We sell construction kits to children of 8 and over, and toy shops ask us for a fairground centrepiece that moves.
We want a motorised five-arm carousel, built by the child from kit pieces and sold without cells.

1. Volume is 50,000 kits a year. Factory cost should stay under EUR 9, tooling apart.
2. A child builds it and takes it apart by hand. No push or pull may exceed 30 N.
3. Pieces must join our present range: 9 mm hole pitch, 5.1 mm holes with counterbores 6.2 mm wide and 1.1 mm deep, cross axles 4.9 mm over the tips with 1.8 mm webs, and module 1 gears of 20 degrees.
4. Each arm carries a hanging seat for a 5 g toy figure, which must stay in while the ride turns. A seat may sway up to 10 degrees each way. There is a place to board beside the ride.
5. It turns both ways and stops at a switch. It never exceeds 60 rpm, and still makes 25 rpm when the cells are down to 1.2 V each.
6. It runs on 6 V from four AA cells (at most 14.5 by 50.5 mm), draws about 1 W and runs for 8 hours on a set.
7. It fits within 300 by 300 mm, arms turning, and 170 mm in height. It weighs at most 450 g with cells.
8. It stands loose on an indoor table, steady with one seat loaded.
9. A child will hold the arms or force them round. Nothing may break or overheat.
10. It meets EN 71-1 and EN IEC 62115. Cells are reached only with a tool, with the ride standing, and the opened cover leaves no loose fastener.
11. We mould plastics and assemble in house. Nearby firms do machining, sheet metal, casting, extrusion, springs, printing, wood and electronics.

---

## What loads the ride

The figures weigh 0.05 N each, so hands set the loads. Three cases count:

- **Building.** A 30 N push on a pin in the middle of a beam.
- **Holding the arms.** The motor keeps pulling, or the child drives the gears backwards.
- **Turning.** At 50.5 rpm and 99 mm radius a figure feels 5.3² × 0.099 = 2.8 m/s² outward, so its apparent weight leans 16°.

## Choices that fix the layout

| Question | Chosen | Alternative | Why it loses |
|---|---|---|---|
| Where the drive sits | hung under a portal | on the base | its socket would end about 52 mm high, leaving 64 mm of free axle to twist instead of 36 mm |
| Reduction | crown wheel and three spur stages | worm and one spur stage | a 4° worm with friction 0.15 passes tan 4° / tan 12.5° = 31% |
| Forced arms | slipping clutch | stronger teeth | 10 N at a seat is 1 N m, or 110 N on the last mesh |
| Control | slide switch and resettable fuse | electronic controller | it adds cost, and three switch positions do the job |
| Seat axle | along the arm | across the arm | seats would swing out 16°, and 10° is allowed |

The portal stands on three 15-cell beams, with its top at 90 mm. A 9-cell beam lies on it. The rotor's cross axle runs on its tips in the round holes of these two stacked beams. Hole play lets it lean about 1°, or 2 mm at the outer seat bushes. Plain bearings cost nothing extra and suit 50 rpm.

For 30 N on the 126 mm span, M = 30 × 126 / 4 = 945 N mm. The cored section has about 37 mm³, which gives 26 MPa. ABS yields near 40 MPa.

## From 11,500 rpm to 50

A 130-size brushed motor is the cheap standard choice: 6 V, 11,500 rpm, 70 mA free and 0.8 A stalled. A 9-tooth pinion drives a 32-tooth crown wheel, then three stages of 9 to 36 follow: 3.556 × 4³ = 227.6 to 1, or 50.5 rpm unloaded.

| Torque at the rotor | Value | Working |
|---|---|---|
| Needed to start in 0.5 s | 11 mN m | 0.106 kg, all taken at 99 mm |
| Given at 0.18 A | about 55 mN m | 4.55 mN m/A × 0.11 A × 227.6 × 0.5 |
| Clutch slips | about 190 mN m | estimate, to be tested |
| Stalled on fresh cells | about 300 mN m | at 0.65 A |

The efficiency of 0.5 for four meshes is an estimate. The wheels widen from 1.6 to 4.8 mm as the torque grows. The motor lies flat, which keeps the main housing shallow, and the spindle posts stand in a deeper nose.

## When a child holds the arms

Two sprung leaves of the last wheel press noses 0.2 mm deep into two of the output sleeve's six grooves. They slip before the motor stalls, in either direction. At slip the last mesh carries 0.19 / 0.009 = 21 N. With all of it on one tooth tip, the pinion's root sees about 50 MPa. That is near the yield of damp nylon, so before release the leaves must be thinned to slip at less torque, and the teeth tested.

The cross axle sees about 22 MPa in shear at slip, but winds up some 25°. The kit's axle section sets that, so held arms will spring back.

The fuse holds 0.2 A and trips from 0.4 A. Slipping draws about 0.44 A. Up to the trip point the winding gets at most 0.4² × 7.5 = 1.2 W.

## Seats that hang without flinging

Two clips under each arm hold a 54 mm cross axle. Two hangers turn on it and snap into a dished pan. Each hanger continues upward as a thin stem inside one of the arm's own holes, which stops the seat after 6 to 7°. No extra stop piece is needed.

The pan's floor is dished. The hangers' sockets stand 9 mm above it and 12 mm apart, so the outer one stops a figure that sits between them and slides outward. The seats pass 27 mm above the boarding platform when plumb, and about 24 mm when rocked and leaning, so taller figures must not stand there while the ride turns.

## Joints that fingers can undo

Pins are slotted tubes whose barbs have ramps both ways; a pull of about 20 N is estimated. Gears and bushes have sprung jaws that pinch the axle, while the cross flanks carry torque. Grip and torque are thus separate, and the axle still slides by hand.

Each arm has two pins in the hub, 9 mm apart. By leverage, about 4 N down on a seat springs the arm loose from its pins. It snaps back on.

## Pieces, materials and processes

At 50,000 a year, with many pieces repeated in a kit, moulding pays. It also gives holes, springs and colour in one shot.

| Pieces | Material | Process | What it asks |
|---|---|---|---|
| Square beams | ABS | injection moulding, two slides | holes alternate between two directions; cored to about 1 mm round them |
| Flat beams, arms, foot, rack | ABS | injection moulding, no slides | all holes one way, 0.6° draft |
| Cowls, hangers, pans | ABS | injection moulding | thin, even walls |
| Pins, axles, bushes, clips, balls, kit gears | acetal | injection moulding | slits that spring; pins lie in the parting |
| Gearmotor gears and sleeve | acetal and PA6 in turn | injection moulding | unlike plastics in each mesh |
| Shells, battery tray, lid, switch cover | tinted clear ABS | injection moulding | slides for the tray's feet and the lid's windows |
| Switch knob | acetal | injection moulding | socket from the core side |
| Contacts; lead tabs | nickel-plated DC01; tinned C260 | stamping | flat outlines |
| Contact springs | 304 wire | coiling | end coil fits a drawn collar |
| Switch board | FR4 | board making | shaped to pass between the tray's feet |

Motor, capacitor, switch, steel spindles, screws and nut are bought.

## Cells low, leads gripped

The cells are a quarter of the weight. They lie beside each other between 12 and 27 mm high, in front of the portal, and balance the motor that overhangs the rear. The lid hooks on one side and has one captive screw on the other.

Two 1.3 mm leads run from the box to the gearmotor. There, 1 mm deep grooves pinch them in the seam, a tooth bends each, and a fifth housing screw draws the grip shut. Nothing electrical turns with the rotor.

## Building and repair

The gearmotor and battery box come assembled. The child builds the portal in layers from the rear, hangs the gearmotor, adds the battery box and base beams, then stacks the rotor on its axle. Arms are pinned while the hub is still at the axle's top, where a finger can back each pin. Cells go in last. Five screws open the gearmotor.

## Check against the brief

| Target | Verdict |
|---|---|
| EUR 9 | not costed: moulding, bought parts and assembly must be priced before release; the standard motor, plain bearings and simple switch serve it, 45 moulded shapes weigh on tooling |
| 30 N by hand | missed: pulled off straight, a piece on two or more pins takes about 20 N a pin, and the portal's front beam sits on seven, or 140 N; it has to be prised off from one end. Before release the kit needs a small prising lever, which the model doesn't have. Still to be worked out are where it bites, since the beams lie face to face without a gap, and how long it must be to free this beam within 30 N; it costs one more mould. Single joints to be tested; highest estimate 25 N, an axle pushed fully into the barrier's socket |
| Present kit range | met where pieces join: 9 mm pitch, 5.1 mm holes with 6.2 × 1.1 mm counterbores, 4.9 mm axles with 1.8 mm webs, module 1 at 20°. The low gear's four unused holes, 8 mm from its axis, are off the pitch and must go |
| Figure stays in | met outward while turning, for figures up to 12 mm wide and 25 mm high that sit between the sockets; other places on the pan and sudden stops to be tested |
| Sway of 10° | met, 6 to 7° |
| Place to board | met, about 35 × 27 mm, with the height limit above |
| 25 to 60 rpm | met with a nominal motor: (6.4 − 0.07 × 9.2) / 5.48 × 50.5 = 53 unloaded on fresh cells of 1.6 V; (4.8 − 0.18 × 9.2) / 5.48 × 50.5 = 29 on worn cells. The motor's speed tolerance isn't fixed yet and must stay within 13% |
| Both ways, and stop | met, by a reversing switch with off in the middle |
| AA cells up to 14.5 × 50.5 mm | met: 14.7 mm of height inside, and 4.2 mm left for each spring |
| About 1 W | met by estimate, 6 × 0.18 = 1.1 W; the current is to be measured |
| 8 hours | to be tested; needs 0.18 × 8 = 1.4 Ah, an alkaline AA holds about 2 Ah, but down to some 0.9 V, where the ride makes about 18 rpm; the buyer must say if that counts |
| 300 × 300 × 170 mm | met, 257 × 252 × 148 mm |
| 450 g | met by estimate, about 360 g |
| Steady with one seat loaded | met; but about 2 N pressed on a rear seat tips it, since the rotor is wider than the base. A child can thus topple the ride from behind. This stays open: the base must reach farther back than its present 31.5 mm from the axis, and how far is to be worked out. A figure adds only 0.05 N, and at the platform, where it boards, the seat hangs 32 mm beyond a base that reaches 67 mm from the axis: tipping the ride's 3.5 N there takes about 3.5 × 67 / 32 = 7 N |
| Held or forced arms | to be tested: clutch torque, pinion teeth, the motor's heat at 1.2 W in its closed housing, and the fuse, which has little margin at both ends and must be chosen anew from measured currents; an arm pressed down comes loose, and the buyer hasn't yet said whether it may |
| Cells behind a tool, no loose fastener | met: the lid's screw hangs by its 2 mm thread in a 1.7 mm hole, and opens from above |
| EN 71-1, EN IEC 62115 | to be tested |

design.py (build123d, millimetres) builds the pieces and their assembly, and ends with product, the parts list, where each made piece names the folder of its shop programs. Its other words: bodies: what moves as one, the first standing still; joins: how the copies of a body hold; joints: a tree, each at 0 in the pose drawn; holds_by: the pair that keeps a setting, or hand, or load; stops: copies that meet at the end of a range; couples: gears, screws, belts and cables; cables: drawn only; order: each copy with the way it comes from, and how far; show: about six seconds of the product at work; set: formed after fitting; yearly: how many are made in a year; spec: the ratings, loads, sizes and flows of such a product; drives: what moves each axis; tools: tool points with their payload. Part 1 of 3:

FILE: design.py
"""Five-arm motorised carousel, built from a construction kit on a 9 mm grid.
The origin is on the table under the rotor's axis; x runs along the portal."""

from functools import cache
from math import acos, atan, atan2, cos, degrees, dist, pi, radians, sin, tan

from build123d import *


# ---------------------------------------------------------------- the kit's standard
PITCH = 9
HALF = PITCH / 2
END_GAP = 0.1  # a beam stops this short of its last cell
LINK_WIDTH = 8.9
DRAFT = 0.6  # degrees
HOLE = 5.1
SINK, SINK_DEPTH = 6.2, 1.1  # counterbore for a pin's collar or barbs
EAR_REACH, EAR_SHORT, EAR_WIDTH = 3.8, 3.35, 2  # an ear toward the beam's end is short
AXLE, AXLE_WEB = 4.9, 1.8  # cross axle: over the tips, and one web
AXLE_PLAY, GRIP = 0.06, 0.08  # a cross hole clears its axle, and is tight only on jaws or walls that spring
JAW_FREE = 2  # so much of a jaw, from its root, eases off the axle and bends
PAD_RAMP, SOCKET_PAD, BEAM_PAD, BEAM_GRIP = 0.6, 1.4, 0.6, 0.05  # pads that pinch an axle's tips; a beam's wall is stiffer than a socket's
LEAD_IN = 0.4

PIN, PIN_BORE, PIN_COLLAR, PIN_BARB = 5, 3.2, 6, 5.85
COLLAR_HALF, HEAD_THICK = 1, 1.3
GATE_FLAT = 2.6  # from the axis: a flat on the collar keeps the gate's stub clear of the counterbore
HEAD_LUG, HEAD_LUG_REACH = 1.6, 3.25  # it lies in an ear of the counterbore
BARB_WIDTH = 2.6  # so narrow that a leg closes only 0.43 to pass a hole
PIN_SLOT, SLOT_LENGTH = 1.4, 7
WINDOW_Z, WINDOW_LENGTH = 5, 5  # in a long shank, where the mould steadies the bore's core
SLOT_WIDTH = 1.2  # in bushes and clips

POCKET_HALF, POCKET_END, POCKET_HEIGHT, POCKET_DEPTH = 3.8, 3.3, 7, 2.3  # coring of the cube beams
TUBE, TUBE_COLLAR, POCKET_RIB = 7.1, 8.1, 1
CORING = [(-2, 3.3), (2, 3.3), (0.8, 2.1), (-0.8, 2.1)]  # coring of the round-ended beams, between two holes
CORING_DEPTH = 3.6
RELIEF = [(1.9, 3.3), (3.5, 0.8), (3.5, -0.8), (1.9, -3.3), (6.5, -3.3), (4.7, -0.8), (4.7, 0.8), (6.5, 3.3)]  # beside a cross hole, whose wall it frees
CLOSED_TOP = 1.5

BUSH, BUSH_SHORT, BUSH_LONG = 7, 4.5, 8.5
SOCKET_PIN, SOCKET_PIN_LENGTH, SOCKET_DEPTH = 8.6, 13.5, 11.5
RACK_TEETH, RACK_BACK, RACK_SPAN = 13, 3.9, 6 * PITCH
KIT_MODULE = 1
PRESSURE = radians(20)

# ---------------------------------------------------------------- rotor
ARMS, ARM_FIRST = 5, 18  # the first arm's angle from +x
ARM_HOLES = 13
SHAFT_Z, SHAFT_LENGTH = 76, 8 * PITCH
LOW_GEAR_Z, LOW_GEAR_TEETH, LOW_GEAR_HUB, LOW_GEAR_HOLES = 99.1, 26, 8.9, 8
HUB_TEETH, HUB_FACE, HUB_HEIGHT = 45, 8, 8.5
TOP_GEAR_TEETH, TOP_GEAR_HUB = 18, 9.4
GEAR_FACE, GEAR_HUB, GEAR_RIM, GEAR_CORING = 7, 7.4, 1.2, 2.7
HUB_CORING, JAW_ROOM = 3, 1.1  # the groove that frees a hub's four jaws from the spokes
HUB_Z = LOW_GEAR_Z + LOW_GEAR_HUB + BUSH_LONG
ARM_Z = HUB_Z + HUB_HEIGHT  # underside of the arms
COWL_R, SEAT_R, CLIP_SPAN = 4 * PITCH, 11 * PITCH, 4 * PITCH
COWL_LENGTH, COWL_WIDTH, COWL_TOP, COWL_HEIGHT, COWL_SKIRT, COWL_BAND, COWL_CURVE = 23, 26.4, 11, 8.5, 8, 3.8, 24
COWL_WALL, COWL_END_WALL, COWL_ARCH = 1.8, 1.3, 14
RIBS, RIB_PITCH, RIB_RADIUS, RIB_DEPTH, BAND_STEP = 7, 3.2, 1.9, 0.7, 0.3
BALL, BALL_Z = 10.4, 4.3
AXLE_DROP = 4.7  # seat axle under the arm
SEAT_AXLE = 6 * PITCH
EYE, EYE_WIDTH, BAR_THICK, BAR_WIDTH, BAR_LENGTH = 7.6, 3.4, 3, 4.6, 29.1
TENON, TENON_PLAY, SHOULDER_DROP, CATCH_DROP = 3.8, 0.15, 20.5, 27.6  # the bar's forked end, which snaps through the pan
STEM, STEM_ROOT, STEM_LENGTH = 2.2, 3.2, 13.6  # the hanger's tip, which stands in the arm's hole and limits the swing
SWING = 6.4
PAN_DROP, PAN_CURVE, PAN_FLOOR, PAN_RIM, PAN_WALL = 29.7, 33, 1.4, 2.8, 1.1
PAN_CORNERS = [(0, -16, 12), (9, -12.6, 4), (12.4, -5.6, 8), (12.4, 5, 8), (9.6, 10, 2), (3.2, 10.8, 0.4), (1.8, 12.8, 1.5)]  # one half: x, y, radius
PAN_SOCKET, PAN_SOCKET_DROP, PAN_PAD = (5.4, 9.4), 18.5, (5.4, 8.6)

# ---------------------------------------------------------------- gearmotor, about the rotor's axis and its shells' seam
SEAM_Z = 7.5 * PITCH
CASE_WIDTH, CASE_FRONT, CASE_CORNER, CASE_WALL = 26.8, -11, 3, 1.3
CASE_DEPTH = 10  # of the lower shell; the upper one is a pitch high
CASE_BACK = 60
NOSE_WIDTH, NOSE_FRONT, NOSE_DEPTH, NOSE_WALL = 12.2, -7, 11, 1.2
EAR_X = 2 * PITCH
EAR_HOLES = [(side * EAR_X, k * PITCH) for side in (-1, 1) for k in range(3)]
MODULE, PINION_TEETH, WHEEL_TEETH, CROWN_TEETH = 0.5, 9, 36, 32
SHIFT, PINION_ADDENDUM, WHEEL_ADDENDUM, BACKLASH = 0.35, 0.85, 0.95, 0.05
SPINDLE, SPINDLE_BORE, SPINDLE_LENGTH, SPINDLE_POST = 1.5, 1.65, 20, 3.6
SPINDLE_GRIP = 0.02  # a light push fit: each spindle stands on its seat's floor and is shut in from above
PINION_GRIP = 0.06  # on the motor's knurled shaft
SPINDLE_Y = MODULE * (PINION_TEETH + WHEEL_TEETH) / 2
STAGE, CROWN_STAGE = WHEEL_TEETH / PINION_TEETH, CROWN_TEETH / PINION_TEETH
RATIO = CROWN_STAGE * STAGE**3
CROWN_Z, FIRST_Z, SECOND_Z, SECOND_WHEEL_Z, OUTPUT_Z = -7.35, -4.7, -2.5, 0.2, 2.7  # undersides of the gears
FIRST_FACE, SECOND_FACE, GEARS_TOP, END_PLAY = 1.6, 2.2, 7.5, 0.05  # the faces grow with the torque, so that the teeth bear a stall
CROWN_IN, CROWN_OUT, CROWN_ROOT, CROWN_TIP = 7.9, 9, 3.05, 2  # radii, and depths under the motor's axis
GATE_X, GATE_WELL, GATE_WELL_DEPTH = 4, 1.8, 0.4  # a wheel that runs close over another has its gate's stub in a well
SPINDLE_Z, FRONT_SPINDLE_Z = -10.4, -13.3  # lower ends
SPINDLE_ROOM, SPINDLE_ROOF = 0.8, 0.9  # over a spindle's end, since an ISO 2338 pin may be 0.5 longer or shorter
SPINDLE_SEAT = SPINDLE_Z + SPINDLE_LENGTH + SPINDLE_ROOM
SLEEVE, SLEEVE_TOP, SLEEVE_PLAY = 7, 13.2, 0.2
# The overload clutch: two leaves of the output gear press their noses into the grooves of the sleeve's drum
DRUM, DRUM_PLAY, DRUM_TOP, GROOVES, GROOVE_DEPTH = 6, 0.1, 6.65, 6, 0.3
LEAF, LEAF_Y, LEAF_SLOT, LEAF_SPAN = 0.8, 3.15, 1, 14
LEAF_BACK, LEAF_BACK_FLAT, LEAF_BACK_LENGTH = 1.05, 1.6, 5  # a leaf is thickest behind its nose
NOSE_TIP, NOSE_BITE, NOSE_FLANK, NOSE_GRIP = 0.6, 0.2, 35, 0.03  # the flank in degrees from the radius
WEB, WEB_WIDTH, FLANGE = 1, 3.6, 9  # the gear's web under the drum, and the flange that keeps the sleeve in
STUB_AT, STUB, STUB_HEIGHT = (-6.8, 2.6), 3.4, 4.2  # beside the sleeve, under the portal's beam
MOTOR_Y, MOTOR_Z, MOTOR_PLAY, PINION_FACE = 27.9, -3.1, 0.2, 4
MOTOR_D, MOTOR_FLATS, MOTOR_LENGTH, MOTOR_CAP, MOTOR_OVERALL = 20.1, 15.1, 25, 5, 38  # FA-130 can
MOTOR_SHAFT, MOTOR_REACH, MOTOR_BOSS, MOTOR_TAIL, MOTOR_RPM = 2, 9.4, 6.15, 9.9, 11500
CRADLE, BELLY_WIDTH, BELLY_DEPTH, BELLY_BACK = 1.4, 21, 2.1, 57
BAY_FRONT, BAY_BACK = MOTOR_Y - MOTOR_PLAY, MOTOR_Y + MOTOR_LENGTH + MOTOR_PLAY
CRADLES = [(BAY_FRONT - CRADLE / 2, MOTOR_BOSS + 0.05), (BAY_BACK + CRADLE / 2, MOTOR_TAIL + 0.1)]  # place and bore of each wall
TERMINAL_X, TERMINAL_BACK, TERMINAL_REACH = 2.6, 22, 10
CASE_SCREWS = [(side * 9.9, y) for y in (-7.5, 22.5) for side in (-1, 1)]
CASE_PEGS = [(20.2, HALF), (-20.2, 3 * HALF)]
EAR_CORES, EAR_CORE, EAR_CORE_DEPTH = [(side * 14.8, y) for side in (-1, 1) for y in (HALF, 3 * HALF)], 2.7, 3.2
SCREW, SCREW_PILOT, SCREW_CLEAR, SCREW_HEAD, SCREW_BOSS = 2, 1.6, 2.3, 3.8, 4.4
CASE_SCREW_Z, CASE_BOSS = -6.4, 5.1  # the front bosses fill the case's corners
LEAD, LEAD_HOLE = 1.3, 1.8
# Each lead lies in the seam: pinched in the rear cradle wall, bent under a tooth, and out through the rear wall
PINCH_X, PINCH_Y, PINCH_DEPTH = 10.6, CRADLES[1][0], 1
TOOTH_X, TOOTH_Y, TOOTH_WIDTH, TOOTH_DEPTH = 9.9, 56.6, 3, 1
EXIT_X, EXIT_Y, EXIT_DEPTH = 9.2, CASE_BACK - CASE_WALL / 2, 1.5
LUG_Y, LUG, LUG_TOP, LUG_SCREW_Z = CASE_BACK + 2.6, 4.8, 5.5, -8  # a fifth screw draws that grip shut

# ---------------------------------------------------------------- battery box, about its middle; heights from the table
BOX_AT = (4 * PITCH, -4 * PITCH, 0)
BOX, BOX_CORNER, BOX_EDGE, BOX_WALL, BOX_FLOOR = 62.6, 4, 1, 1.3, 1.2
BOX_Z, RIM_Z, LID_Z = 11, 25.2, 28.1
FOOT_LENGTH, FOOT_THICK, FOOT_Y = 44.8, 8, 2.5 * PITCH
BOSS_X, BOSS, BOSS_Z, LID_SCREW_Z = -33.8, 6.4, 18, 26.2
LID_SCREW, LID_THREAD, LID_WAIST, LID_HOLE = 6, 2.5, 1.4, 1.7  # captive M2 screw: its thread is run once through the lid's hole, and then hangs under it
NUT, NUT_THICK, NUT_Z, NUT_GRIP = 4, 1.6, 20.7, 0.08  # ISO 4032 M2, pressed into the boss from below
STAKE_WIDTH, STAKE_THICK, STAKE_IN, STAKE_OUT = 1.6, 0.9, 1.3, 2.4  # two lugs under the nut; their tips and the punch's cut, from its axis
GUIDE_X, GUIDE_Y, GUIDE, GUIDE_Z = -32.8, 16, 4.2, 16
HOOK_LENGTH, HOOK_Y, HOOK_WIDTH, HOOK_REACH, HOOK_THICK = 24, 6.5, 6, 1.2, 1.4
CELL, CELL_LENGTH, CELL_PITCH = 14.3, 50.3, 14.7  # AA, IEC LR6
CELL_Z = BOX_Z + BOX_FLOOR + CELL / 2
CELL_ROWS = [(k - 1.5) * CELL_PITCH for k in range(4)]
STRIP, SPRING, SPRING_WIRE, SPRING_FITTED, SPRING_FREE = 0.4, 4.8, 0.5, 4.4, 7
COLLAR, COLLAR_HEIGHT = SPRING - 2 * SPRING_WIRE + GRIP, 0.6  # drawn from a contact: it takes a spring's end coil or meets a plus pole
CONTACT_X = (CELL_LENGTH + SPRING_FITTED + COLLAR_HEIGHT) / 2
TRAY_FLOOR, CONTACT_TOP = BOX_Z + BOX_FLOOR, 24
DIVIDER, DIVIDER_TOP, SADDLE_X = 1.1, 16.4, 20
PARTITION_Y, POST_WIDTH, CONTACT_PLAY = 12, 3.9, 0.15  # each contact stands on the floor between two partitions
PARTITIONS = [(end, side * (middle + way * PARTITION_Y)) for side in (-1, 1) for end, middle, way in ((-1, 0, 1), (-1, CELL_PITCH, 1), (1, CELL_PITCH, -1), (1, CELL_PITCH, 1))]  # which end, and y
CONTACT_RIBS = [(end, y) for end in (-1, 1) for y in CELL_ROWS]
BRIDGE_HALF = PARTITION_Y - DIVIDER / 2 - CONTACT_PLAY
END_IN, END_OUT = 2 * PARTITION_Y - BRIDGE_HALF, CELL_PITCH + BRIDGE_HALF
TAIL_WIDTH, TAIL_Z = 1.4, 8
TAIL_Y = END_IN + TAIL_WIDTH / 2
TAB_X, TAB_Y, TAB_WIDTH, TAB_LEG_X, TAB_LEG, TAB_ROOT_Y = -34.7, 19, 4, -24.1, 2.6, 8.5
BOARD_LEFT, BOARD_RIGHT, BOARD_WIDTH, BOARD_THICK = -29.8, 24.5, 24, 1.6  # with its cover it passes between the tips of the feet's pins
HEAD_RIGHT, HEAD_WIDTH = -23.9, 31  # beyond the feet it widens, to take the end contacts' tails
BOARD_Z = BOX_Z - STRIP - BOARD_THICK  # its component side, which faces down
COVER_Z, COVER_WALL, COVER_PLAY = 2, 1.1, 0.2
COVER_SCREWS = [(-15, 0), (8, 0)]
SWITCH_X, SWITCH_SIZE, SWITCH_THROW = 21.3, (6, 16, 4.5), 3  # under the box's open side, where a fingertip reaches its knob
SWITCH_PINS = [(k - 2.5) * 2 for k in range(6)]
FRAME_TABS, FRAME_TAB, FRAME_HOLE = [(SWITCH_X, side * 7.6) for side in (-1, 1)], (1, 0.4, 1.5), 1.3  # of the switch's steel frame, soldered through the board
SLIDER, SLIDER_GRIP = (8, 3, 2.4), 0.04
KNOB, KNOB_X, KNOB_TIP, KNOB_FLANGE = 6, BOARD_RIGHT + 0.15, BOX / 2, (1.2, 16.4, 6.8)  # its tip lies flush with the box's side
KNOB_Z, COVER_END = BOARD_Z - SWITCH_SIZE[2] / 2, KNOB_X + KNOB_FLANGE[0] + 0.2

LOW = (Align.CENTER, Align.CENTER, Align.MIN)
HIGH = (Align.CENTER, Align.CENTER, Align.MAX)
SLOPE = tan(radians(DRAFT))


def level(z):
    return Plane.XY.offset(z)


def polar(radius, angle):
    return (radius * cos(angle), radius * sin(angle))


# ================================================================ features that the kit's pieces share
@cache
def pin_hole(ears=(1, -1), back=EAR_REACH, ahead=EAR_REACH):
    """The room of one pin hole along z, drafted from its waist, with a counterbore at each face; those named have two ears along x."""
    with BuildPart() as hole:
        Cone(HOLE / 2, HOLE / 2 + HALF * SLOPE, HALF, align=LOW)
        mirror(about=Plane.XY)
        for side in (1, -1):
            with BuildSketch(level(side * HALF)):
                Circle(SINK / 2)
            extrude(amount=-side * SINK_DEPTH, taper=1)
            if side in ears:
                with BuildSketch(level(side * HALF)):
                    with Locations(((ahead - back) / 2, 0)):
                        RectangleRounded(back + ahead, EAR_WIDTH, 0.5)
                extrude(amount=-side * SINK_DEPTH, taper=1)
    return hole.part


def drafted_bore(d, depth):
    """The room that a core pin leaves, from its mouth at z = 0 up; d is its size at half depth."""
    with BuildPart() as bore:
        Cone((d + depth * SLOPE) / 2, (d - depth * SLOPE) / 2, depth, align=LOW)
    return bore.part


@cache
def cross(less=0):
    """Section of the cross axle; with less, of the hole that grips it."""
    with BuildSketch() as section:
        Rectangle(2 * AXLE, AXLE_WEB - less)
        Rectangle(AXLE_WEB - less, 2 * AXLE)
        Circle((AXLE - less) / 2, mode=Mode.INTERSECT)
    return section.sketch


def tapered_cross(less, change, length):
    """A cross from z = 0 up that grows by so much over its length."""
    tips = (AXLE - less) / 2
    with BuildPart() as room:
        for turn in (0, 90):
            with BuildSketch():
                Rectangle(2 * AXLE, AXLE_WEB - less, rotation=turn)
            extrude(amount=length, taper=-degrees(atan(change / 2 / length)))
        Cone(tips, tips + change / 2, length, rotation=(0, 0, 45), align=LOW, mode=Mode.INTERSECT)
    return room.part


def mouth(z, way):
    """The lead-in of a cross hole that opens at z, up (1) or down (-1)."""
    with BuildPart() as lead_in:
        with Locations(Plane(origin=(0, 0, z), z_dir=(0, 0, -way))):
            Cone(AXLE_WEB + 0.2, AXLE_WEB - LEAD_IN, LEAD_IN + 0.2, align=LOW)
    return lead_in.part


def pads(z, land, grip):
    """Two ramped pads at that height, which pinch the axle's tips on x."""
    face, back, reach = (AXLE - grip) / 2, AXLE / 2 + 0.15, land / 2 + PAD_RAMP
    with BuildPart() as both:
        with BuildSketch(Plane.XZ):
            Polygon((face, z - land / 2), (back, z - reach), (back, z + reach), (face, z + land / 2), align=None)
            mirror(about=Plane.YZ)
        extrude(amount=AXLE_WEB, both=True)
    return both.part


@cache
def collet_hole(length, jaws, across):
    """The room of a cross hole from z = 0 up. Four slits part that end into jaws, whose tips grip; the rest clears the axle and carries the torque."""
    with BuildPart() as hole:
        extrude(cross(GRIP), amount=jaws - JAW_FREE)
        add(Pos(0, 0, jaws - JAW_FREE) * tapered_cross(GRIP, GRIP + AXLE_PLAY, JAW_FREE))
        extrude(Pos(0, 0, jaws) * cross(-AXLE_PLAY), amount=length - jaws)
        add([mouth(0, -1), mouth(length, 1)])
        for plane in (Plane.XZ, Plane.YZ):
            with BuildSketch(plane):
                Trapezoid(SLOT_WIDTH + 0.1, jaws, 90 - DRAFT, align=(Align.CENTER, Align.MIN))
            extrude(amount=across / 2, both=True)
    return hole.part


@cache
def cross_socket(depth, land=SOCKET_PAD):
    """The room of a blind cross hole from z = 0 up. Two pads, so long from its mouth, spring the thin wall oval."""
    with BuildPart() as hole:
        add(tapered_cross(-AXLE_PLAY / 2, depth * SLOPE, depth))
        add(pads(depth - land / 2 - PAD_RAMP, land, GRIP), mode=Mode.SUBTRACT)
        add(mouth(depth, 1))
    return hole.part


@cache
def beam_cross_hole():
    """The room of a cross hole through a beam, drafted from its waist, where two pads pinch the axle."""
    with BuildPart() as hole:
        add(tapered_cross(-AXLE_PLAY, PITCH * SLOPE, HALF))
        add(mouth(HALF, 1))
        mirror(about=Plane.XY)
        add(pads(0, BEAM_PAD, BEAM_GRIP), mode=Mode.SUBTRACT)
    return hole.part


@cache
def relief(closed):
    """The window that frees a cross hole's wall on +x; under a closed top it is a pocket."""
    with BuildPart() as window:
        with BuildSketch(level(-HALF)):
            Polygon(*RELIEF, align=None)
        extrude(amount=PITCH - CLOSED_TOP if closed else HALF, taper=DRAFT)
        if not closed:
            mirror(about=Plane.XY)
    return window.part


def barbs(length):
    """Two barbs that open in the counterbore which ends at that length. Both flanks are ramps, so that a child can pull the pin out again."""
    tip, seat = length - 0.05, length - SINK_DEPTH
    with BuildPart() as pair_of_barbs:
        with BuildSketch(Plane.XZ):
            Polygon((0, seat - 0.05), (PIN / 2, seat - 0.05), (PIN_BARB / 2, seat + 0.25), (PIN_BARB / 2, seat + 0.35), (PIN / 2 - 0.05, tip), (0, tip), align=None)
        revolve()
        Box(BARB_WIDTH, PIN_COLLAR, length, align=LOW, mode=Mode.INTERSECT)
    return pair_of_barbs.part


@cache
def pin_end(length):
    """Half a collar and a slotted shank with two barbs, from z = 0 up. The slot runs through along x. A long shank passes plain through the first beam."""
    tip = length - 0.05
    with BuildPart() as end:
        with BuildSketch(Plane.XZ):
            Polygon((0, 0), (PIN_COLLAR / 2, 0), (PIN_COLLAR / 2, COLLAR_HALF), (PIN / 2, COLLAR_HALF), (PIN / 2, tip - LEAD_IN), (PIN / 2 - 0.25, tip), (0, tip), align=None)
        revolve()
        add(barbs(length))
        Cone(PIN_BORE / 2 - length * SLOPE, PIN_BORE / 2, length, align=LOW, mode=Mode.SUBTRACT)
        with BuildSketch(Plane.YZ):
            with Locations((0, length)):
                SlotOverall(2 * SLOT_LENGTH, PIN_SLOT, rotation=90)
            if length > PITCH:
                with Locations((0, WINDOW_Z)):
                    SlotOverall(WINDOW_LENGTH, PIN_SLOT, rotation=90)
        extrude(amount=PIN, both=True, mode=Mode.SUBTRACT)
    return end.part


def tooth_half_angle(radius, module, teeth, shift):
    """Half the angle that an involute tooth takes up at that radius."""
    slant = acos(min(module * teeth / 2 * cos(PRESSURE) / radius, 1))
    return (pi / 2 + 2 * shift * tan(PRESSURE) - BACKLASH / module) / teeth + (tan(PRESSURE) - PRESSURE) - (tan(slant) - slant)


@cache
def gear_outline(module, teeth, shift=0, addendum=1, dedendum=1.25):
    """Spur teeth of 20 degrees, the first on +x."""
    pitch_radius, step = module * teeth / 2, 2 * pi / teeth
    root, tip = pitch_radius + module * (shift - dedendum), pitch_radius + module * (shift + addendum)
    base = pitch_radius * cos(PRESSURE)
    foot = base if base > root + 0.2 * module else root
    flank = [(r, tooth_half_angle(r, module, teeth, shift)) for r in (foot, (foot + tip) / 2, tip)]
    with BuildSketch() as outline:
        with BuildLine():
            edges = []
            for k in range(teeth):
                rise = [polar(r, k * step - a) for r, a in flank]
                fall = [polar(r, k * step + a) for r, a in reversed(flank)]
                gap = [polar(root, k * step + flank[0][1]), polar(root, (k + 1) * step - flank[0][1])]
                if foot > root:
                    gap = [fall[-1], *gap, polar(foot, (k + 1) * step - flank[0][1])]
                edges += [Edge.make_three_point_arc(*rise), Edge.make_line(rise[-1], fall[0]), Edge.make_three_point_arc(*fall)]
                edges += [Edge.make_line(a, b) for a, b in zip(gap, gap[1:])]
            add(edges)
        make_face()
    return outline.sketch


# ================================================================ white cube beams
@cache
def cube_pocket(back, ahead):
    """Coring in the +y face of a cell whose hole runs along z: it bares the hole's tube, two collars and a rib."""
    floor = HALF - POCKET_DEPTH
    with BuildPart() as pocket:
        with BuildSketch(Plane.XZ.offset(-HALF)):
            with Locations(((ahead - back) / 2, 0)):
                Rectangle(back + ahead, POCKET_HEIGHT)
        extrude(amount=POCKET_DEPTH, taper=1)
        Cylinder(TUBE / 2, PITCH, mode=Mode.SUBTRACT)
        Box(PITCH, 2 * (floor + 1), POCKET_RIB, mode=Mode.SUBTRACT)
        with Locations((0, 0, HALF), (0, 0, -HALF)):
            Cylinder(TUBE_COLLAR / 2, 2 * (SINK_DEPTH + 1), mode=Mode.SUBTRACT)
            Box(PITCH, 2 * (floor + 0.7), 2 * (SINK_DEPTH + 1), mode=Mode.SUBTRACT)
    return pocket.part


@cache
def cube_blank(cells):
    half = cells * HALF - END_GAP
    with BuildPart() as blank:
        with BuildSketch(Plane.XZ):
            Polygon((-half, -HALF), (half, -HALF), (half - PITCH * SLOPE, HALF), (PITCH * SLOPE - half, HALF), align=None)
        extrude(amount=HALF, both=True)
    return blank.part


def cube_beam(cells):
    """A square beam along x whose holes run along z and y in turn, along z in the end cells."""
    rooms = []
    for k in range(cells):
        cell = Pos((k - (cells - 1) / 2) * PITCH, 0, 0) * Rot(90 * (k % 2), 0, 0)
        pocket = cube_pocket(POCKET_END if k == 0 else POCKET_HALF, POCKET_END if k == cells - 1 else POCKET_HALF)
        hole = pin_hole(back=EAR_SHORT if k == 0 else EAR_REACH, ahead=EAR_SHORT if k == cells - 1 else EAR_REACH)
        rooms += [cell * hole, cell * pocket, cell * Rot(180, 0, 0) * pocket]
    with BuildPart() as beam:
        add(cube_blank(cells))
        add(rooms, mode=Mode.SUBTRACT)
    return beam.part


def make_beam_3():
    return cube_beam(3)


def make_beam_5():
    return cube_beam(5)


def make_beam_7():
    return cube_beam(7)


def make_beam_9():
    return cube_beam(9)


def make_beam_11():
    return cube_beam(11)


def make_beam_15():
    return cube_beam(15)


# ================================================================ round-ended beams: straight runs of holes, in cells
ARM_RUNS = [((1, 0), (ARM_HOLES, 0))]
UPRIGHT_RUNS = [((0, 0), (0, 8))]
SUPPORT_RUNS = [((0, 0), (4, 0))]
SPACER_RUNS = [((0, 0), (0, 1))]
CORNER_RUNS = [((-3, 0), (0, 0)), ((0, 0), (0, -2))]
TEE_RUNS = [((-3, 0), (3, 0)), ((0, 0), (0, -1))]
CRANK_RUNS = [((3, 0), (0, 0)), ((0, 0), (0, -1)), ((-7, -3), (-3, -3)), ((-3, -3), (0, 0))]
FOOT_RUNS = [((2, 2), (2, 0)), ((0, 0), (2, 0))]


def link_outline(runs, width=LINK_WIDTH):
    with BuildSketch() as outline:
        for a, b in runs:
            with Locations(((a[0] + b[0]) * HALF, (a[1] + b[1]) * HALF)):
                SlotCenterToCenter(dist(a, b) * PITCH, width, rotation=degrees(atan2(b[1] - a[1], b[0] - a[0])))
    return outline.sketch


@cache
def coring(side):
    with BuildPart() as pocket:
        with BuildSketch(level(-HALF)):
            Polygon(*reversed(CORING), align=None)
        extrude(amount=CORING_DEPTH, taper=DRAFT)
        if side > 0:
            mirror(about=Plane.XY, mode=Mode.REPLACE)
    return pocket.part


def link(runs, axle_at=None, closed_at=None, nose=False):
    """A flat beam with holes along z and coring between them. One cell may take an axle, one be closed on top."""
    holes, between = {}, []
    for a, b in runs:
        steps, angle = round(dist(a, b)), degrees(atan2(b[1] - a[1], b[0] - a[0]))
        spots = [tuple(p + (q - p) * k / steps for p, q in zip(a, b)) for k in range(steps + 1)]
        for spot in spots:
            holes.setdefault(spot, Pos(spot[0] * PITCH, spot[1] * PITCH) * Rot(0, 0, angle))
        for p, q in zip(spots, spots[1:]):
            if axle_at not in (p, q):
                between += [(closed_at in (p, q), Pos((p[0] + q[0]) * HALF, (p[1] + q[1]) * HALF) * Rot(0, 0, angle + turn)) for turn in (0, 180)]
    rooms, taken = [], [place.position for place in holes.values()]
    for closed, place in between:
        middle = (place * Pos(0, 2.7)).position
        if all((middle - other).length > PIN for other in taken):
            taken.append(middle)
            rooms += [place * coring(side) for side in ((-1,) if closed else (-1, 1))]
    for spot, place in holes.items():
        if spot not in (axle_at, closed_at):
            neighbours = [any(((place * Pos(side * PITCH, 0)).position - other.position).length < 1 for at, other in holes.items() if at != axle_at) for side in (-1, 1)]
            rooms.append(place * pin_hole((1, -1), *(EAR_REACH if there else EAR_SHORT for there in neighbours)))
    with BuildPart() as beam:
        extrude(Pos(0, 0, -HALF) * link_outline(runs), amount=PITCH, taper=DRAFT)
        add(rooms, mode=Mode.SUBTRACT)
        if axle_at:
            add([holes[axle_at] * room for room in (beam_cross_hole(), relief(bool(closed_at)))], mode=Mode.SUBTRACT)
        if closed_at:
            with Locations(holes[closed_at] * Pos(0, 0, -HALF)):
                Cone(HOLE / 2, HOLE / 2 - 0.15, PITCH - CLOSED_TOP, align=LOW, mode=Mode.SUBTRACT)
        if nose:
            with Locations(holes[axle_at] * Pos(0, 0, -HALF)):
                with PolarLocations(HALF + 0.4, 2, 145, 70, endpoint=True):
                    Cone(1.1, 1.3, PITCH, align=LOW, mode=Mode.SUBTRACT)
    return beam.part


def make_arm():
    return link(ARM_RUNS)


def make_upright():
    return link(UPRIGHT_RUNS)


def make_support_beam():
    return link(SUPPORT_RUNS)


def make_spacer_beam():
    return link(SPACER_RUNS)


def make_corner_beam():
    return link(CORNER_RUNS)


def make_tee_beam():
    return link(TEE_RUNS, axle_at=(-3, 0), nose=True)


def make_cranked_beam():
    return link(CRANK_RUNS, axle_at=(-7, -3), nose=True)


def make_post_foot():
    return link(FOOT_RUNS, axle_at=(0, 0), closed_at=(1, 0))


# ================================================================ pins, axles and bushes, along z
def gate_flat():
    with BuildPart() as room:
        with Locations((0, GATE_FLAT, 0)):
            Box(PIN_COLLAR, PIN_COLLAR, 2 * COLLAR_HALF, align=(Align.CENTER, Align.MIN, Align.CENTER))
    return room.part


def make_pin():
    with BuildPart() as pin:
        add(pin_end(PITCH))
        mirror(about=Plane.XY)
        add(gate_flat(), mode=Mode.SUBTRACT)
    return pin.part


def make_long_pin():
    with BuildPart() as pin:
        add(pin_end(2 * PITCH))
        add(pin_end(PITCH), rotation=(180, 0, 0))
        add(gate_flat(), mode=Mode.SUBTRACT)
    return pin.part


def make_headed_pin():
    """Its head lies in a counterbore, from z = 0 up; the shank passes two beams."""
    with BuildPart() as pin:
        add(pin_end(2 * PITCH))
        Cylinder(PIN / 2, HEAD_THICK, align=LOW)
        chamfer(pin.edges().filter_by(GeomType.CIRCLE).group_by(Axis.Z)[0], 0.3)
        with Locations((-PIN / 2, 0, 0.1)):
            Box(2 * HEAD_LUG_REACH - PIN, HEAD_LUG, COLLAR_HALF - 0.1, align=LOW)
    return pin.part


def cross_axle(length):
    with BuildPart() as ends:
        Cylinder(AXLE / 2 + 0.1, length, align=LOW)
        chamfer(ends.edges().filter_by(GeomType.CIRCLE), LEAD_IN + 0.1)
    with BuildPart() as axle:
        extrude(cross(), amount=length)
        add(ends.part, mode=Mode.INTERSECT)
    return axle.part


def make_short_axle():
    return cross_axle(3 * PITCH)


def make_seat_axle():
    return cross_axle(SEAT_AXLE)


def make_rotor_shaft():
    return cross_axle(SHAFT_LENGTH)


def make_post_axle():
    return cross_axle(11 * PITCH)


def slit_length(length):
    return round(0.65 * length, 1)


def bush(length):
    """Four slits from z = 0 let it spring on the axle."""
    slit, r = slit_length(length), BUSH / 2
    with BuildPart() as part:
        with BuildSketch(Plane.XZ):
            Polygon((0, 0), (r - slit * SLOPE, 0), (r, slit), (r - (length - slit) * SLOPE, length), (0, length), align=None)
        revolve()
        add(collet_hole(length, slit, 2 * BUSH), mode=Mode.SUBTRACT)
    return part.part


def make_short_bush():
    return bush(BUSH_SHORT)


def make_long_bush():
    return bush(BUSH_LONG)


def make_socket_pin():
    """A pin toward -z under a barrel with a cross socket and two windows a side, whose bridges pinch the axle."""
    with BuildPart() as part:
        Cylinder(SOCKET_PIN / 2, SOCKET_PIN_LENGTH, align=LOW)
        chamfer(part.edges().filter_by(GeomType.CIRCLE), 0.3)
        add(pin_end(PITCH), rotation=(180, 0, 0))
        add(Pos(0, 0, SOCKET_PIN_LENGTH - SOCKET_DEPTH) * cross_socket(SOCKET_DEPTH, SOCKET_DEPTH), mode=Mode.SUBTRACT)
        for side in (1, -1):
            with BuildSketch(Plane.YZ.offset(side * SOCKET_PIN / 2)):
                with Locations((0, 4.2), (0, 10)):
                    Rectangle(2.8, 4.4)
            extrude(amount=-side * 2.2, taper=1, mode=Mode.SUBTRACT)
    return part.part


def make_axle_clip():
    """A pin up into the arm over a sprung jaw for an axle along x."""
    with BuildPart() as clip:
        for size in ((7.4, 4.4, 1.7), (4.4, 7.8, 0.9)):
            with BuildSketch(Plane.YZ):
                with Locations((0, -AXLE_DROP)):
                    RectangleRounded(*size)
            extrude(amount=HALF - END_GAP, taper=DRAFT)
        mirror(about=Plane.YZ)
        Cylinder(PIN_COLLAR / 2, 1.4, align=HIGH)
        add(pin_end(PITCH))
        with BuildSketch(Plane.YZ):
            with Locations((0, -AXLE_DROP)):  # the jaws pinch the two side tips and the lower web; the rest clears the axle
                Rectangle(2 * AXLE, AXLE_WEB + AXLE_PLAY)
                Rectangle(AXLE_WEB - GRIP, 2 * AXLE)
                Circle((AXLE - GRIP) / 2, mode=Mode.INTERSECT)
                Rectangle(AXLE_WEB + AXLE_PLAY, (AXLE + AXLE_PLAY) / 2, align=(Align.CENTER, Align.MIN))
                Rectangle(SLOT_WIDTH, HALF, align=(Align.CENTER, Align.MAX))
        extrude(amount=HALF, both=True, mode=Mode.SUBTRACT)
    return clip.part


def make_ball():
    """Its pin points to -z from the face of the arm; four pockets a side core it."""
    with BuildPart() as ball:
        with Locations((0, 0, BALL_Z)):
            Sphere(BALL / 2, rotation=(0, 0, 90))
        add(pin_end(PITCH), rotation=(180, 0, 0))
        Cylinder(PIN_COLLAR / 2, 0.5, align=LOW)
        for side in (1, -1):
            with BuildSketch(Plane.YZ.offset(side * BALL / 2)):
                with Locations((0, BALL_Z)):
                    with PolarLocations(0, 4):
                        Polygon((1.7, 0.7), (3.4, 0.7), (2.5, 2.5), (0.7, 3.4), (0.7, 1.7), align=None)
            extrude(amount=-side * (BALL / 2 - 0.7), taper=DRAFT, mode=Mode.SUBTRACT)
    return ball.part


# ================================================================ rack and hub gears
def make_rack():
    """Its back lies on z = 0; teeth and end bosses stand up."""
    depth, step = 2.25 * KIT_MODULE, pi * KIT_MODULE
    with BuildPart() as rack:
        with BuildSketch():
            SlotCenterToCenter(RACK_SPAN, LINK_WIDTH)
        extrude(amount=PITCH, taper=DRAFT)
        with BuildSketch(Plane.XZ):
            with Locations((0, RACK_BACK)):
                Rectangle(RACK_SPAN, PITCH, align=(Align.CENTER, Align.MIN))
                with GridLocations(step, 0, RACK_TEETH, 1):
                    Trapezoid(step / 2 + 2.5 * KIT_MODULE * tan(PRESSURE) - BACKLASH, depth, 90 - degrees(PRESSURE), align=(Align.CENTER, Align.MIN), mode=Mode.SUBTRACT)
        extrude(amount=PITCH, both=True, mode=Mode.SUBTRACT)
        with GridLocations(RACK_SPAN, 0, 2, 1):
            Cone(LINK_WIDTH / 2, LINK_WIDTH / 2 - PITCH * SLOPE, PITCH, align=LOW)
        with BuildSketch(Plane.XZ):  # gussets of the bosses
            Polygon((RACK_SPAN / 2 - 6.4, RACK_BACK), (RACK_SPAN / 2 - 3.5, RACK_BACK), (RACK_SPAN / 2 - 3.5, PITCH - 1), align=None)
            mirror(about=Plane.YZ)
        extrude(amount=0.7, both=True)
        add([Pos(side * RACK_SPAN / 2, 0, HALF) * pin_hole(()) for side in (-1, 1)], mode=Mode.SUBTRACT)
        with BuildSketch():  # coring of the back
            with GridLocations(PITCH, 0, 5, 1):
                RectangleRounded(PITCH - 1.2, LINK_WIDTH - 2.6, 0.6)
        extrude(amount=RACK_BACK - 1.2, taper=1, mode=Mode.SUBTRACT)
    return rack.part


def gear_coring(rim, holes, ring, spokes):
    """The pockets between hub and rim: what the spokes and the rings round the holes leave."""
    with BuildSketch() as pockets:
        Circle(rim)
        Circle(GEAR_HUB / 2, mode=Mode.SUBTRACT)
        with PolarLocations(0, spokes):
            Rectangle(rim + 1, 1.4, align=(Align.MIN, Align.CENTER), mode=Mode.SUBTRACT)
        for radius in holes:
            with PolarLocations(radius, spokes):
                Circle(ring / 2, mode=Mode.SUBTRACT)
        offset(amount=-0.55)
        offset(amount=0.55)
    return pockets.sketch


def hub_room(length, jaws):
    """A hub's cross hole from its underside at z = 0, with the groove round its jaws."""
    with BuildPart() as room:
        Cylinder(GEAR_HUB / 2 + JAW_ROOM, jaws, align=LOW)
        Cylinder(GEAR_HUB / 2, jaws, align=LOW, mode=Mode.SUBTRACT)
        add(collet_hole(length, jaws, GEAR_HUB + JAW_ROOM))
    return room.part


def bevelled_gear(teeth, hub, holes=()):
    """A kit gear about z = 0 whose teeth are bevelled at both faces."""
    root, tip = KIT_MODULE * (teeth / 2 - 1.25), KIT_MODULE * (teeth / 2 + 1)
    with BuildPart() as barrel:
        Cylinder(tip + 0.1, GEAR_FACE)
        chamfer(barrel.edges().filter_by(GeomType.CIRCLE), 1.7)
    with BuildPart() as gear:
        extrude(gear_outline(KIT_MODULE, teeth), amount=GEAR_FACE / 2, both=True)
        add(barrel.part, mode=Mode.INTERSECT)
        for side in (1, -1):
            extrude(Pos(0, 0, side * GEAR_FACE / 2) * gear_coring(root - GEAR_RIM, holes, HOLE + 1.8, 4), amount=GEAR_CORING, dir=(0, 0, -side), mode=Mode.SUBTRACT)
        Cylinder(GEAR_HUB / 2, hub)
        for radius in holes:
            with PolarLocations(radius, 4):
                Cone(HOLE / 2, HOLE / 2 + HALF * SLOPE, HALF, align=LOW, mode=Mode.SUBTRACT)
                Cone(HOLE / 2 + HALF * SLOPE, HOLE / 2, HALF, align=HIGH, mode=Mode.SUBTRACT)
        add(Pos(0, 0, -hub / 2) * hub_room(hub, (hub - GEAR_FACE) / 2 + GEAR_CORING), mode=Mode.SUBTRACT)
    return gear.part


def make_low_gear():
    return bevelled_gear(LOW_GEAR_TEETH, LOW_GEAR_HUB, (LOW_GEAR_HOLES,))


def make_top_gear():
    return bevelled_gear(TOP_GEAR_TEETH, TOP_GEAR_HUB)


def make_hub_gear():
    """Its top is z = 0. Two pin holes on each of five spokes take an arm."""
    radii, rim = (PITCH, 2 * PITCH), KIT_MODULE * (HUB_TEETH / 2 - 1) - GEAR_RIM
    with BuildPart() as gear:
        extrude(gear_outline(KIT_MODULE, HUB_TEETH, dedendum=1), amount=-HUB_FACE)
        pockets = gear_coring(rim, radii, SINK + 1.8, ARMS)
        extrude(pockets, amount=HUB_CORING, dir=(0, 0, -1), mode=Mode.SUBTRACT)
        extrude(Pos(0, 0, -HUB_FACE) * pockets, amount=HUB_CORING, dir=(0, 0, 1), mode=Mode.SUBTRACT)
        Cylinder(GEAR_HUB / 2, HUB_HEIGHT, align=HIGH)
        add([Rot(0, 0, k * 360 / ARMS) * Pos(r, 0, -HALF) * pin_hole((-1,) if r == PITCH else (), EAR_SHORT, EAR_SHORT) for k in range(ARMS) for r in radii], mode=Mode.SUBTRACT)
        add(Pos(0, 0, -HUB_HEIGHT) * hub_room(HUB_HEIGHT, HUB_HEIGHT - HUB_FACE + HUB_CORING), mode=Mode.SUBTRACT)
    return gear.part


# ================================================================ cowl and seat; x runs out along the arm
@cache
def cowl_side():
    """The arc of the cowl's +y side, as (y, z)."""
    with BuildLine() as side:
        RadiusArc((COWL_WIDTH / 2 - 0.2, COWL_BAND - COWL_SKIRT), (COWL_TOP / 2, COWL_HEIGHT), -COWL_CURVE)
    return side.edge()


def cowl_form(side_wall=0, end_wall=0):
    """The cowl's outer body or, with walls, the room in it; z = 0 is the top of the arm."""
    centre, band = cowl_side().arc_center, COWL_BAND - COWL_SKIRT
    with BuildPart() as form:
        with BuildSketch(level(-COWL_SKIRT)):
            RectangleRounded(COWL_LENGTH - 2 * end_wall, COWL_WIDTH - 2 * side_wall, 2 - end_wall)
        extrude(amount=COWL_SKIRT + COWL_HEIGHT - end_wall, taper=1.5)
        with BuildSketch(Plane.YZ):
            with Locations((centre.X, centre.Y)):
                Circle(COWL_CURVE - side_wall)
            with Locations((-centre.X, centre.Y)):
                Circle(COWL_CURVE - side_wall, mode=Mode.INTERSECT)
            with Locations((0, band)):
                Rectangle(2 * COWL_WIDTH, 2 * COWL_WIDTH, align=(Align.CENTER, Align.MAX))
        extrude(amount=COWL_LENGTH, both=True, mode=Mode.INTERSECT)
    return form.part


def cowl_openings():
    """The notch that straddles the arm, and the arch in each side's lower edge."""
    with BuildPart() as openings:
        with BuildSketch(Plane.YZ):
            Polygon((-HALF - 0.45, -COWL_SKIRT), (HALF + 0.45, -COWL_SKIRT), (HALF, 0), (-HALF, 0), align=None)
        extrude(amount=COWL_LENGTH, both=True)
        with BuildSketch(Plane.XZ):
            with BuildLine():
                ThreePointArc((-COWL_ARCH / 2, -COWL_SKIRT), (0, 1.5 - COWL_SKIRT), (COWL_ARCH / 2, -COWL_SKIRT))
                Line((-COWL_ARCH / 2, -COWL_SKIRT), (COWL_ARCH / 2, -COWL_SKIRT))
            make_face()
        extrude(amount=COWL_WIDTH, both=True)
    return openings.part


def make_cowl():
    centre = cowl_side().arc_center
    with BuildPart() as creases:  # between the rounded ribs of both sides
        with BuildSketch(Plane(origin=(0, centre.X, centre.Y))):
            with Locations((0, COWL_CURVE - RIB_DEPTH)):
                Rectangle((RIBS - 1) * RIB_PITCH, 3 * RIB_RADIUS, align=(Align.CENTER, Align.MIN))
            with Locations((0, COWL_CURVE + 0.05 - RIB_RADIUS)):
                with GridLocations(RIB_PITCH, 0, RIBS, 1):
                    Circle(RIB_RADIUS, mode=Mode.SUBTRACT)
        revolve(axis=Axis((0, centre.X, centre.Y), (1, 0, 0)), revolution_arc=75)
        with Locations((0, 0, COWL_BAND - COWL_SKIRT + 0.2)):
            Box(COWL_LENGTH, COWL_WIDTH, 2 * PITCH, align=(Align.CENTER, Align.MIN, Align.MIN), mode=Mode.INTERSECT)
        mirror(about=Plane.XZ)
    with BuildPart() as cowl:
        add(cowl_form())
        add(creases.part, mode=Mode.SUBTRACT)
        with BuildSketch(level(-COWL_SKIRT)):  # the band stands proud of both ends
            RectangleRounded(COWL_LENGTH + 2 * BAND_STEP, COWL_WIDTH - 2 * BAND_STEP, 2)
        extrude(amount=COWL_BAND, taper=1.5)
        add(cowl_form(COWL_WALL, COWL_END_WALL), mode=Mode.SUBTRACT)
        add(cowl_openings(), mode=Mode.SUBTRACT)
        Cone(SINK / 2 + 1, SINK / 2 + 1.1, COWL_HEIGHT - 0.5, align=LOW)
        add(Pos(0, 0, HALF) * pin_hole((1,)), mode=Mode.SUBTRACT)
        with BuildSketch(level(COWL_HEIGHT)):
            with GridLocations(COWL_LENGTH - 6.6, 0, 2, 1):
                RectangleRounded(2.2, 6.4, 0.5)
        extrude(amount=-COWL_END_WALL, taper=1, mode=Mode.SUBTRACT)
    return cowl.part


def make_hanger():
    """The eye's axis is x; the bar hangs down and the stem stands up."""
    side = [(BAR_WIDTH, 0), (BAR_WIDTH, SHOULDER_DROP), (TENON, SHOULDER_DROP), (TENON, CATCH_DROP), (BAR_WIDTH, CATCH_DROP + 0.3), (BAR_WIDTH, CATCH_DROP + 0.5), (TENON - 0.3, BAR_LENGTH)]
    neck, tip = EYE / 2 - 0.6, STEM_LENGTH - STEM / 2
    with BuildPart() as hanger:
        with BuildSketch(Plane.YZ):
            Polygon(*[(-width / 2, -drop) for width, drop in side], *[(width / 2, -drop) for width, drop in reversed(side)], align=None)
        extrude(amount=BAR_THICK / 2, both=True)
        Cylinder(EYE / 2, EYE_WIDTH, rotation=(0, 90, 0))
        with Locations((0, 0, neck)):
            Cone(STEM_ROOT / 2, STEM / 2, tip - neck, align=LOW)
        with Locations((0, 0, tip)):
            Sphere(STEM / 2)
        with BuildSketch(Plane.YZ):
            Circle(HOLE / 2)
            with Locations((0, -8.8)):
                Rectangle(1.4, 7.4)
                with GridLocations(0, 3.7, 1, 3):
                    Circle(1.2)
            with Locations((0, -BAR_LENGTH)):
                SlotOverall(2 * (BAR_LENGTH - SHOULDER_DROP - 0.5), PIN_SLOT, rotation=90)
        extrude(amount=EYE_WIDTH, both=True, mode=Mode.SUBTRACT)
    return hanger.part


def rounded_polygon(corners):
    """A sketch through corners given as (x, y, radius)."""
    with BuildSketch() as flat:
        Polygon(*[c[:2] for c in corners], align=None)
        for x, y, radius in corners:
            if radius:
                fillet(flat.vertices().sort_by_distance((x, y, 0))[0], radius)
    return flat.sketch


def pan_outline(inset=0):
    """Bowed at the front, with a nose in the middle of the back."""
    with BuildSketch() as outline:
        add(rounded_polygon(PAN_CORNERS + [(-x, y, radius) for x, y, radius in reversed(PAN_CORNERS[1:])]))
        if inset:
            offset(amount=-inset)
    return outline.sketch


def pan_dish(above):
    """All that lies more than so far above the pan's underside; z = 0 is the seat's axle."""
    with BuildPart() as dish:
        with Locations((0, 0, PAN_CURVE - PAN_DROP)):
            Cylinder(PAN_CURVE - above, 4 * PAN_DROP, rotation=(90, 0, 0))
    return dish.part


def pan_form(inset=0, above=0):
    """The pan's outer body up to the sockets' mouths or, with wall and floor, the room in it."""
    with BuildPart() as form:
        extrude(Pos(0, 0, -PAN_DROP) * pan_outline(inset), amount=PAN_DROP - PAN_SOCKET_DROP, dir=(0, 0, 1), taper=-DRAFT)
        add(pan_dish(above), mode=Mode.INTERSECT)
    return form.part


def pan_seats():
    """The rooms for the hangers' bars: a wide mouth whose floor takes the shoulder, a way for the tenon, and a recess for its barbs."""
    with BuildPart() as seats:
        for start, end, size, taper in ((PAN_SOCKET_DROP, SHOULDER_DROP, (BAR_THICK + 0.4, PAN_SOCKET[1] - 2.1), DRAFT),
                                        (CATCH_DROP, SHOULDER_DROP, (BAR_THICK + TENON_PLAY, TENON + TENON_PLAY), -DRAFT),
                                        (CATCH_DROP, PAN_DROP, (BAR_THICK + TENON_PLAY, BAR_WIDTH + 0.8), -DRAFT)):
            with BuildSketch(level(-start)):
                with GridLocations(2 * PITCH, 0, 2, 1):
                    Rectangle(*size)
            extrude(amount=start - end, taper=taper)
    return seats.part


def make_seat_pan():
    with BuildPart() as sockets:
        for size, radius, shift in ((PAN_SOCKET, 0.8, 0), ((2, 2.8), 0.6, PAN_SOCKET[0] / 2 - 0.6)):  # with a rib on the outer face
            with BuildSketch(level(-PAN_SOCKET_DROP)):
                with GridLocations(2 * (PITCH + shift), 0, 2, 1):
                    RectangleRounded(*size, radius)
            extrude(amount=PAN_SOCKET_DROP - PAN_DROP, taper=-DRAFT)
        add(pan_dish(PAN_FLOOR / 2), mode=Mode.INTERSECT)
    with BuildPart() as pan:
        add(pan_form())
        add(pan_dish(PAN_RIM), mode=Mode.SUBTRACT)
        add(pan_form(PAN_WALL, PAN_FLOOR), mode=Mode.SUBTRACT)
        with BuildSketch(Plane.XZ):  # flutes of the underside
            with Locations((0, PAN_CURVE - PAN_DROP)):
                with PolarLocations(PAN_CURVE + 1.15, 4, 270 - 8, 16, endpoint=True):
                    Circle(1.5)
        extrude(amount=PAN_DROP, both=True, mode=Mode.SUBTRACT)
        add(sockets.part)
        with BuildSketch(level(0.4 - PAN_DROP)):  # a pad under each socket
            with GridLocations(2 * PITCH, 0, 2, 1):
                RectangleRounded(*PAN_PAD, 0.6)
        extrude(amount=2.2, taper=-DRAFT)
        add(pan_seats(), mode=Mode.SUBTRACT)
    return pan.part


# ================================================================ gearmotor; the shells meet at z = 0
def case_outline(inset=0):
    with BuildSketch() as outline:
        with Locations((0, (CASE_FRONT + CASE_BACK) / 2)):
            RectangleRounded(CASE_WIDTH - 2 * inset, CASE_BACK - CASE_FRONT - 2 * inset, CASE_CORNER - inset)
    return outline.sketch


def strip_outline(width, front, back, radius, inset=0):
    with BuildSketch() as outline:
        with Locations((0, (front + back) / 2)):
            RectangleRounded(width - 2 * inset, back - front - 2 * inset, radius - inset)
    return outline.sketch


def nose_outline(inset=0):
    return strip_outline(NOSE_WIDTH, NOSE_FRONT, BAY_BACK + CRADLE, 1.5, inset)


def belly_outline(inset=0):
    return strip_outline(BELLY_WIDTH, BAY_FRONT - CRADLE, BELLY_BACK, 1.5, inset)

def half_case(side, height):
    """What both shells have: the tub, half of each ear, the motor's two cradle walls, the screw bosses and the rear lug."""
    up, inner = (0, 0, side), height - CASE_WALL
    with BuildPart() as shell:
        extrude(case_outline(), amount=height, dir=up, taper=DRAFT)
        fillet(shell.faces().sort_by(Axis.Z)[-1 if side > 0 else 0].edges(), 1)
        with BuildSketch(mode=Mode.PRIVATE) as ears:
            with Locations((0, PITCH)):
                RectangleRounded(2 * (EAR_X + HALF - END_GAP), 3 * PITCH - 2 * END_GAP, 1)
        extrude(ears.sketch, amount=HALF, dir=up, taper=DRAFT)
        extrude(case_outline(CASE_WALL), amount=inner, dir=up, taper=DRAFT, mode=Mode.SUBTRACT)
        with BuildSketch():
            with Locations(*EAR_CORES):
                Circle(EAR_CORE / 2)
        extrude(amount=EAR_CORE_DEPTH, dir=up, taper=1, mode=Mode.SUBTRACT)
        with BuildSketch(level(side * inner)):
            with Locations(*[(0, y) for y, _ in CRADLES]):
                Rectangle(CASE_WIDTH - 2 * CASE_WALL + 0.4, CRADLE)
        extrude(amount=-side * inner, taper=DRAFT)
        with BuildSketch(level(side * inner)):
            with Locations(*CASE_SCREWS):
                Circle(CASE_BOSS / 2)
        extrude(amount=-side * inner, taper=DRAFT)
        with BuildSketch():
            with Locations((0, LUG_Y)):
                Circle(LUG / 2)
                Rectangle(LUG - 1.6, LUG_Y - EXIT_Y, align=(Align.CENTER, Align.MAX))
        extrude(amount=LUG_TOP if side > 0 else -LUG_SCREW_Z, dir=up, taper=DRAFT)
    return shell.part


def make_upper_shell():
    inner = PITCH - CASE_WALL
    with BuildPart() as shell:
        add(half_case(1, PITCH))
        with Locations(*EAR_HOLES):  # the pins' barbs pass these and catch in the lower shell
            Cone(SINK / 2 - HALF * SLOPE, SINK / 2, HALF, align=LOW, mode=Mode.SUBTRACT)
        with Locations((0, 0, PITCH)):  # collar of the output sleeve
            Cylinder(SLEEVE / 2 + 1.1, 0.6, align=LOW)
        with Locations((0, SPINDLE_Y, PITCH)):  # pad over the spindle's seat
            Cylinder(SPINDLE_POST / 2, SPINDLE_SEAT + SPINDLE_ROOF - PITCH, align=LOW)
        Hole((SLEEVE + SLEEVE_PLAY) / 2)
        with Locations((*STUB_AT, PITCH)):
            Cone(STUB / 2, STUB / 2 - STUB_HEIGHT * SLOPE, STUB_HEIGHT, align=LOW)
        with Locations((*STUB_AT, inner)):
            add(drafted_bore(1.3, STUB_HEIGHT), mode=Mode.SUBTRACT)
        with Locations((0, SPINDLE_Y, inner)):  # the spindle's seat, in a well that clears the gear's gate stub
            Cylinder(SPINDLE / 2 + 0.02, SPINDLE_SEAT - inner, align=LOW, mode=Mode.SUBTRACT)
            Cylinder(2.2, 0.3, align=LOW, mode=Mode.SUBTRACT)
            Cone(SPINDLE / 2 + 0.5, SPINDLE / 2, 0.5, align=LOW, mode=Mode.SUBTRACT)
        y, bore = CRADLES[1]
        with Locations((0, y, MOTOR_Z)):
            Cylinder(bore / 2, CRADLE, rotation=(90, 0, 0), mode=Mode.SUBTRACT)
        with Locations(*CASE_SCREWS):
            add(drafted_bore(SCREW_PILOT, inner - 1), mode=Mode.SUBTRACT)
        with Locations((0, LUG_Y)):
            add(drafted_bore(SCREW_PILOT, LUG_TOP - 0.9), mode=Mode.SUBTRACT)
        with BuildSketch(level(inner)):  # a cross wall, whose two teeth bend the leads
            with Locations((0, TOOTH_Y)):
                Rectangle(CASE_WIDTH - 2 * CASE_WALL + 0.4, CRADLE)
        extrude(amount=-inner, taper=DRAFT)
        for side in (-1, 1):
            with BuildSketch(Plane.YZ.offset(side * TOOTH_X)):
                with Locations((TOOTH_Y, 0)):
                    RectangleRounded(CRADLE - 0.2, 2 * TOOTH_DEPTH, 0.4)
            extrude(amount=TOOTH_WIDTH / 2, both=True)
        with Locations(*[(x, y, PITCH) for x, y in CASE_SCREWS]):  # a shallow round recess marks each boss
            Cylinder(SCREW_HEAD / 2, 0.2, align=HIGH, mode=Mode.SUBTRACT)
        with Locations(*CASE_PEGS):
            Cone(0.85, 1, 2, align=HIGH)
    return shell.part


def lead_grooves():
    """Open, flared grooves in the lower shell's seam: two that pinch the leads and two that let them out."""
    with BuildPart() as grooves:
        for x, y, width, depth in ((PINCH_X, PINCH_Y, LEAD, PINCH_DEPTH), (EXIT_X, EXIT_Y, EXIT_DEPTH, EXIT_DEPTH)):
            with BuildSketch(Plane.XZ.offset(-y)):
                with GridLocations(2 * x, 0, 2, 1):
                    RectangleRounded(width, 2 * depth, 0.5)
                    Trapezoid(width + 0.6, 0.4, 45, rotation=180, align=(Align.CENTER, Align.MIN))
            extrude(amount=CRADLE / 2 + 0.2, both=True)
    return grooves.part


def make_lower_shell():
    inner, floor, down = CASE_WALL - CASE_DEPTH, NOSE_WALL - CASE_DEPTH - NOSE_DEPTH, (0, 0, -1)
    bay, well = BELLY_WIDTH - 2 * CASE_WALL, NOSE_WIDTH - 2 * NOSE_WALL
    with BuildPart() as shell:
        add(half_case(-1, CASE_DEPTH))
        add([Pos(x, y) * pin_hole(()) for x, y in EAR_HOLES], mode=Mode.SUBTRACT)
        extrude(Pos(0, 0, -CASE_DEPTH) * nose_outline(), amount=NOSE_DEPTH, dir=down, taper=DRAFT)
        fillet(shell.faces().sort_by(Axis.Z)[0].edges(), 0.6)
        extrude(Pos(0, 0, -CASE_DEPTH) * belly_outline(), amount=BELLY_DEPTH, dir=down, taper=DRAFT)  # under the motor
        for width, front, back, low in ((bay, BAY_FRONT, BAY_BACK, inner - BELLY_DEPTH), (bay, BAY_BACK + CRADLE, BELLY_BACK - CASE_WALL, inner - BELLY_DEPTH),
                                        (well, NOSE_FRONT + NOSE_WALL, BAY_FRONT - CRADLE, floor), (well, BAY_FRONT, BAY_BACK, floor)):
            extrude(Pos(0, 0, inner) * strip_outline(width, front, back, 0.5), amount=inner - low, dir=down, taper=DRAFT, mode=Mode.SUBTRACT)
        for y, bore in CRADLES:
            with BuildSketch(Plane.XZ.offset(-y)):
                with Locations((0, MOTOR_Z)):
                    Circle(bore / 2)
                Polygon((-bore / 2, MOTOR_Z), (bore / 2, MOTOR_Z), (bore / 2 + 0.2, 0), (-bore / 2 - 0.2, 0), align=None)
            extrude(amount=CRADLE / 2 + 0.1, both=True, mode=Mode.SUBTRACT)
        for size, y in (((1.2, SPINDLE_Y - NOSE_FRONT - 0.6), (SPINDLE_Y + NOSE_FRONT + 0.6) / 2), ((well + 0.4, 1.2), 0), ((well + 0.4, 1.2), SPINDLE_Y)):
            with BuildSketch(level(floor)):  # ribs tie both spindle posts to the nose
                with Locations((0, y)):
                    Rectangle(*size)
            extrude(amount=NOSE_DEPTH - NOSE_WALL, taper=DRAFT)
        for y, top, low in ((0, FIRST_Z, FRONT_SPINDLE_Z), (SPINDLE_Y, CROWN_Z, SPINDLE_Z)):  # spindle posts
            height = top - END_PLAY - floor
            with Locations((0, y, floor)):
                Cone(SPINDLE_POST / 2 + height * SLOPE, SPINDLE_POST / 2, height, align=LOW)
            with Locations((0, y, low)):
                Cylinder((SPINDLE - SPINDLE_GRIP) / 2, top - low, align=LOW, mode=Mode.SUBTRACT)
        add(lead_grooves(), mode=Mode.SUBTRACT)
        with Locations((0, LUG_Y, LUG_SCREW_Z)):
            Cone(SCREW_CLEAR / 2 - 0.05, SCREW_CLEAR / 2 + 0.05, -LUG_SCREW_Z, align=LOW, mode=Mode.SUBTRACT)
        with Locations(*[(x, y, inner) for x, y in CASE_SCREWS]):
            Cone(SCREW_HEAD / 2 + 1.3, SCREW_HEAD / 2 + 1.2, CASE_SCREW_Z - inner + 1.2, align=LOW)
        with Locations(*[(x, y, -CASE_DEPTH) for x, y in CASE_SCREWS]):
            Cone(SCREW_HEAD / 2 + 0.25, SCREW_HEAD / 2 + 0.15, CASE_SCREW_Z + CASE_DEPTH, align=LOW, mode=Mode.SUBTRACT)
            Cone(SCREW_CLEAR / 2 - 0.05, SCREW_CLEAR / 2 + 0.05, CASE_DEPTH, align=LOW, mode=Mode.SUBTRACT)
        with Locations(*CASE_PEGS):
            Cone(0.95, 1.05, 2.4, align=HIGH, mode=Mode.SUBTRACT)
    return shell.part


def pinion_outline():
    return gear_outline(MODULE, PINION_TEETH, SHIFT, PINION_ADDENDUM)


def wheel_outline():
    return gear_outline(MODULE, WHEEL_TEETH, -SHIFT, WHEEL_ADDENDUM)
